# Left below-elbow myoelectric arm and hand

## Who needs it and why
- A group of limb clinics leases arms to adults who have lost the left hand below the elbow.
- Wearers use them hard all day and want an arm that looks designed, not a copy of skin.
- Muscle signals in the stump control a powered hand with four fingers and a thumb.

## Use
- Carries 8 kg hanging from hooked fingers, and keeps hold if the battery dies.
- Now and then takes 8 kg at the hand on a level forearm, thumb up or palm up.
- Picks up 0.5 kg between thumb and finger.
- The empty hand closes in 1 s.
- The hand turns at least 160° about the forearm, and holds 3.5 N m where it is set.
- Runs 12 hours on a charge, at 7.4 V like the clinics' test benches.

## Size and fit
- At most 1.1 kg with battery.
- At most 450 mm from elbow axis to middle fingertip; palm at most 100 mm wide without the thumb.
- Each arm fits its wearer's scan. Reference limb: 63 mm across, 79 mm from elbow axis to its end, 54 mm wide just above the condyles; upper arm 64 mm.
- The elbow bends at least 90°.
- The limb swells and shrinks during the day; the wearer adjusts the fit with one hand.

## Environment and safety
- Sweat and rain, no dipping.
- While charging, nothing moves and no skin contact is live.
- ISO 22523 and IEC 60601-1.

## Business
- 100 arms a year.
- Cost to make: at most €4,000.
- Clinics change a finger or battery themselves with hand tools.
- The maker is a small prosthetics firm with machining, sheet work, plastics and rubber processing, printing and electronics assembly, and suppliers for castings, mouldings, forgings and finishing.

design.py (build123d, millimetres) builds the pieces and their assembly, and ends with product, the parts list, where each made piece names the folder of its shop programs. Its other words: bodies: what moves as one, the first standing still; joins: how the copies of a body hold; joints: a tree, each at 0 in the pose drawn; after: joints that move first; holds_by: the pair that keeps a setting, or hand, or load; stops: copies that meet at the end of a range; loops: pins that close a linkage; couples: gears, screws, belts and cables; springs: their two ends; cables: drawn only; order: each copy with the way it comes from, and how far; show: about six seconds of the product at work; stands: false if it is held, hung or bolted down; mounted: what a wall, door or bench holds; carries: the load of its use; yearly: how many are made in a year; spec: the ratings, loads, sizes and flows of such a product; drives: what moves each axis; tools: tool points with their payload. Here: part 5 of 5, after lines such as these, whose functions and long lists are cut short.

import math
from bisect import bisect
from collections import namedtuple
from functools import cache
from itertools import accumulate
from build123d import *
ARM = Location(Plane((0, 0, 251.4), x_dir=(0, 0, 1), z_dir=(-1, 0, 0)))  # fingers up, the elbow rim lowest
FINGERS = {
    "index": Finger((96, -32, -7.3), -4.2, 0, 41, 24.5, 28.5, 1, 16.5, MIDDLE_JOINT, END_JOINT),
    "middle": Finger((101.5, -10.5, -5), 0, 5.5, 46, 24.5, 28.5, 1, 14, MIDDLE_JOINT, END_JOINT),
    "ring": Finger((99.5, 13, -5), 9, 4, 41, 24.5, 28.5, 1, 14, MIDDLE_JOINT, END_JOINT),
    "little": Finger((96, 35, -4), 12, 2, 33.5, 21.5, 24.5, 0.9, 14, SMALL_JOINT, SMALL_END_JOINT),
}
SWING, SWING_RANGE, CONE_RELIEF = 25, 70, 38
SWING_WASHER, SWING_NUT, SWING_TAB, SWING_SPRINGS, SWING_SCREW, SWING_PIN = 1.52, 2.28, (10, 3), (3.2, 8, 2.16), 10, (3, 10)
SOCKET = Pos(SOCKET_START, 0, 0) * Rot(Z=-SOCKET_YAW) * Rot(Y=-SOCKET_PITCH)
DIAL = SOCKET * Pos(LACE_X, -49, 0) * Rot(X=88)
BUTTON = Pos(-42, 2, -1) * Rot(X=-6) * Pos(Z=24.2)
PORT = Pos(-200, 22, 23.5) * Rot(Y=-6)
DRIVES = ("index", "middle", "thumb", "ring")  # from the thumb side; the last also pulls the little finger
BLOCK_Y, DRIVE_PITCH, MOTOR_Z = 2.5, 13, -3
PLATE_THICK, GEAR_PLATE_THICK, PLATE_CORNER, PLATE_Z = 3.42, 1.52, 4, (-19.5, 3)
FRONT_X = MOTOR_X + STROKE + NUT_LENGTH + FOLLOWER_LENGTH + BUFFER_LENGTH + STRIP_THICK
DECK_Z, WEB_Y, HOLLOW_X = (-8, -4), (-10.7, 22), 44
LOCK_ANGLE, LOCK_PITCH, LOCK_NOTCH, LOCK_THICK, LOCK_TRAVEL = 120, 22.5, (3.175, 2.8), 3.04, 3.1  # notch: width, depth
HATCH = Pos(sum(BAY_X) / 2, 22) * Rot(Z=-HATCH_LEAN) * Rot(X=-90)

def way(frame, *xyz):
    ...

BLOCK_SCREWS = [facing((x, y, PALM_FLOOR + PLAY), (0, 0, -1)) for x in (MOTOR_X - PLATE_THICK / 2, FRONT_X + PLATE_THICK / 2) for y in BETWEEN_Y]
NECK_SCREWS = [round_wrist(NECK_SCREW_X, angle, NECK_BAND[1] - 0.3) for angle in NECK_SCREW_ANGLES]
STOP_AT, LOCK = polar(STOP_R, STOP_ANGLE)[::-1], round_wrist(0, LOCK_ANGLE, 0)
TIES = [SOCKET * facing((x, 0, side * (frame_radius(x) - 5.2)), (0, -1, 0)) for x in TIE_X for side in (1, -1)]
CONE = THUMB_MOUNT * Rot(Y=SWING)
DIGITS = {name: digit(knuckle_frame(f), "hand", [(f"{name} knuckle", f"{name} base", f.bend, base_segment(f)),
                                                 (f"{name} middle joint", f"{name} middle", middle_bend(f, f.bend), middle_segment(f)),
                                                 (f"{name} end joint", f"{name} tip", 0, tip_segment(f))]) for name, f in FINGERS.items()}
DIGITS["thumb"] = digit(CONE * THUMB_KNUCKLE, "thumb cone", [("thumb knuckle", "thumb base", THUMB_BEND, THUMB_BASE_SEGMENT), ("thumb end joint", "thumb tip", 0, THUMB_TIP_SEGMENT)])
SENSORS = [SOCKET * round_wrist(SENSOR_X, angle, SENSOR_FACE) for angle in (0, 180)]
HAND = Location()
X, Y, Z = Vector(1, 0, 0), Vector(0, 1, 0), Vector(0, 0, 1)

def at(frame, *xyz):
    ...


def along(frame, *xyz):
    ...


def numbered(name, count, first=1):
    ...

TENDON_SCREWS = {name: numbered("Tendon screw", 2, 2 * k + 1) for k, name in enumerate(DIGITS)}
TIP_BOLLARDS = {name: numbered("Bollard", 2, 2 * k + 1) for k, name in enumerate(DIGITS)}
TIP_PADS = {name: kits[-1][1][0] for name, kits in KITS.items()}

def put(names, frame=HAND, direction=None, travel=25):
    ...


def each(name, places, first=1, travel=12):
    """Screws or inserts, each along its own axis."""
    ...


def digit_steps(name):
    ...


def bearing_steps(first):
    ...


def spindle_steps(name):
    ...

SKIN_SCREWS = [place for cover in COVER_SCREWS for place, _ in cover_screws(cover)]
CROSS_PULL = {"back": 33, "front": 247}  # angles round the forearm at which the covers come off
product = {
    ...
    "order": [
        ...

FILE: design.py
        {"group": "drive block", "steps": [
            put("Motor plate-1"), *bearing_steps(1), put("Roller shim-1", HAND, X), put("Flanged roller-2", HAND, X), put("Roller stud-1", HAND, X), put(numbered("Guide rod", 8), HAND, X),
            put(numbered("Stop sleeve", 2), HAND, X, 50), put(numbered("Buffer spring", 8), HAND, X, 50), *(step for name in DRIVES for step in spindle_steps(name)),
            put(numbered("Motor screw", 8), HAND, -X),
            {"group": "front", "steps": [put("Front plate-1"), *bearing_steps(5), put("Buffer strip-1", HAND, -X), put(numbered("Pillar", 2), HAND, -X), put(numbered("Pillar screw", 2), HAND, X)]},
            put("@front", HAND, X, 50), put(numbered("Lead bush", 4), HAND, X), put(numbered("Pinion", 4), HAND, -X), put(numbered("Gear wheel", 4), HAND, -X),
            put(numbered("Spacer", 2), HAND, -X), put("Gear plate-1", HAND, -X), put(numbered("Spacer screw", 2), HAND, -X),
            {"group": "board", "steps": [put("Control board-1"), put([*numbered("Signal connector", 5), "Power connector-1"], HAND, Z)]},
            put("@board", HAND, Z), put(numbered("Board screw", 3), HAND, Z)]},
        put("@drive block", HAND, Z, 45), *each("Block screw", BLOCK_SCREWS),
        *(step for k, name in enumerate(FINGERS, 1) for step in (digit_steps(name), put(f"@{name}", DIGITS[name][0].fixed, X), put(f"Knuckle screw-{k}", DIGITS[name][0].fixed, Z))),
        put("Swing nut-1", CONE, X), put("Swing washer-1", CONE, X), put("Disc spring stack-1", CONE, X), digit_steps("thumb"), put("@thumb", CONE, X),
        {"put": ["Swing pin-1"], "path": [list((SWING_PIN[1] + 2) * way(ARM * CONE, Y)), list(30 * way(ARM * CONE, 0.1, 0, -1))]}, put("Swing screw-1", CONE, -Y, 25),
        # The drives are homed and the tendons threaded. Each is wound under its bollards, drawn taut with the digit straight, clamped at 0.25 N m, and knotted behind the clamp
        *(put(part, DIGITS[name][-1].moving, -Z, 10) for name in DIGITS for part in TIP_BOLLARDS[name] + TENDON_SCREWS[name]),
        # The tips' pads follow, on contact cement that peels off for a new tendon
        *(put(pad, DIGITS[name][-1].moving, -Z, 10) for name, pad in TIP_PADS.items()),
        {"group": "housing", "steps": [put("Wrist housing-1"), put("Stop pin-1", HAND, X)]},
        put("Lock spring-1", LOCK, Z), put("Lock bolt-1", LOCK, Z), put("@housing", HAND, -X),
        put("Wave spring-1", HAND, -X, 35), put("Wrist rotor-1", HAND, -X, 40), put(numbered("Rotor screw", 3), HAND, -X, 45), put("Collar-1", HAND, -X, 45),
        {"group": "inner frame", "steps": [put("Inner frame-1"), *each("Cover insert", SKIN_SCREWS[2:4], 3), put(["Lace reel-1", "Reel knob-1"], DIAL, Z), put(numbered("Grommet", 2), SOCKET, -X, 6)]},
        {"group": "socket", "steps": [put("Outer frame-1"), *each("Cover insert", SKIN_SCREWS[:2]), *each("Cover insert", SKIN_SCREWS[4:], 5), *each("Tie insert", TIES),
                                      put("Grommet-3", SOCKET, -X, 6), put("Charger-1", SOCKET, -Y), put("Frame gasket-1", SOCKET, -Y), put("Liner-1", SOCKET, -Y, 60),
                                      put("@inner frame", SOCKET, -Y, 60), *each("Tie screw", TIES, travel=25)]},
        put("@socket", HAND, -X, 40), *each("Neck screw", NECK_SCREWS), *each("Muscle sensor", SENSORS), *each("Sensor foam", SENSORS),
        # The harness is led through the wrist and plugged in; then the hand is closed
        {"group": "back", "steps": [put("Back shell-1"), put(numbered("Shell insert", 3), HAND, -Z), put("Sound membrane-1", HAND, -Z), put(numbered("Knuckle bar", 4), HAND, Z)]},
        put("@back", HAND, Z, 40), put("Palm shell-1", HAND, -Z, 20), put("Palm pad-1", HAND, -Z, 10), put(numbered("Shell screw", 3), HAND, -Z, 30),
        # The pack goes in last, and comes out again after the back cover's two screws
        {"group": "pack", "steps": [put("Battery-1"), put("Plug pad-1", SOCKET, Y), put(["Battery plug-1", "Charge plug-1"], SOCKET, Y), put("Battery foam-1", SOCKET, X)]},
        put("Hatch gasket-1", SOCKET * HATCH, Z), put("@pack", SOCKET, Y, 60),
        {"group": "back cover", "steps": [put("Back cover-1"), put("Battery foam-2", SOCKET, -Y, 12), put(["Power switch-1", "Switch plunger-1"], BUTTON, Z), put("Button cap-1", BUTTON, Z)]},
        {"group": "front cover", "steps": [put("Front cover-1"), put("Forearm plate-1", DIAL, Z)]},
        put("@front cover", SOCKET * Rot(X=-CROSS_PULL["front"]), Z, 80), put("@back cover", SOCKET * Rot(X=-CROSS_PULL["back"]), Z, 70), *each("Cover screw", SKIN_SCREWS[:4]),
        {"group": "cuff", "steps": [put("Elbow cuff-1"), put("Port cap-1", PORT, Z), put("Charge socket-1", PORT, Z)]},
        put("@cuff", SOCKET, -X, 130), *each("Cuff screw", SKIN_SCREWS[4:]),
        put("Dial cap-1", DIAL, Z), put("Dial screw-1", DIAL, Z),
    ],
    "show": [
        {"move": {"index knuckle": -16, "middle knuckle": -13, "ring knuckle": -13, "thumb knuckle": -25, "thumb swing": -20, "wrist lock": LOCK_TRAVEL}, "seconds": 0.7},
        {"move": {"wrist": 3 * LOCK_PITCH, "thumb swing": SWING_RANGE - SWING}, "seconds": 1},
        {"move": {"wrist lock": 0, "index knuckle": 46.5, "middle knuckle": 30, "ring knuckle": 20, "thumb knuckle": 17.5}, "seconds": 0.9},
        {"move": {"index knuckle": -16, "middle knuckle": 69, "ring knuckle": 69, "thumb knuckle": -10, "thumb swing": 0}, "seconds": 0.9},
        {"move": {"index knuckle": 66, "thumb knuckle": 15}, "seconds": 0.8},
        {"move": {joints[-1].name: 15 for joints in DIGITS.values()}, "seconds": 0.3},
        {"move": {**{j.name: 0 for name in DRIVES for j in DIGITS[name][:1]}, **{joints[-1].name: 0 for joints in DIGITS.values()}, "wrist lock": LOCK_TRAVEL}, "seconds": 0.8},
        {"move": {"wrist": 0}, "seconds": 0.7},
        {"move": {"wrist lock": 0}, "seconds": 0.2},
    ],
    # 8 kg in hooked fingers, put on their base segments
    "carries": [{"on": ["Base segment-1", "Long base segment-1", "Base segment-2", "Little base segment-1"], "newtons": 80, "way": along(HAND, X)}],
    "stands": False,
    "mounted": ["Outer frame-1", "Inner frame-1", "Liner-1"],  # worn on the limb
    "spec": {"grams": 950, "volts": 7.4, "run_hours": 12,
             "loads": [*({"on": "Chassis-1", "newtons": 80, "way": along(HAND, down), "at": at(HAND, FRONT_X + PLATE_THICK, BLOCK_Y, DECK_Z[0])} for down in (Y, Z)),
                       {"joint": "wrist", "newton_metres": 3.5}]},
}
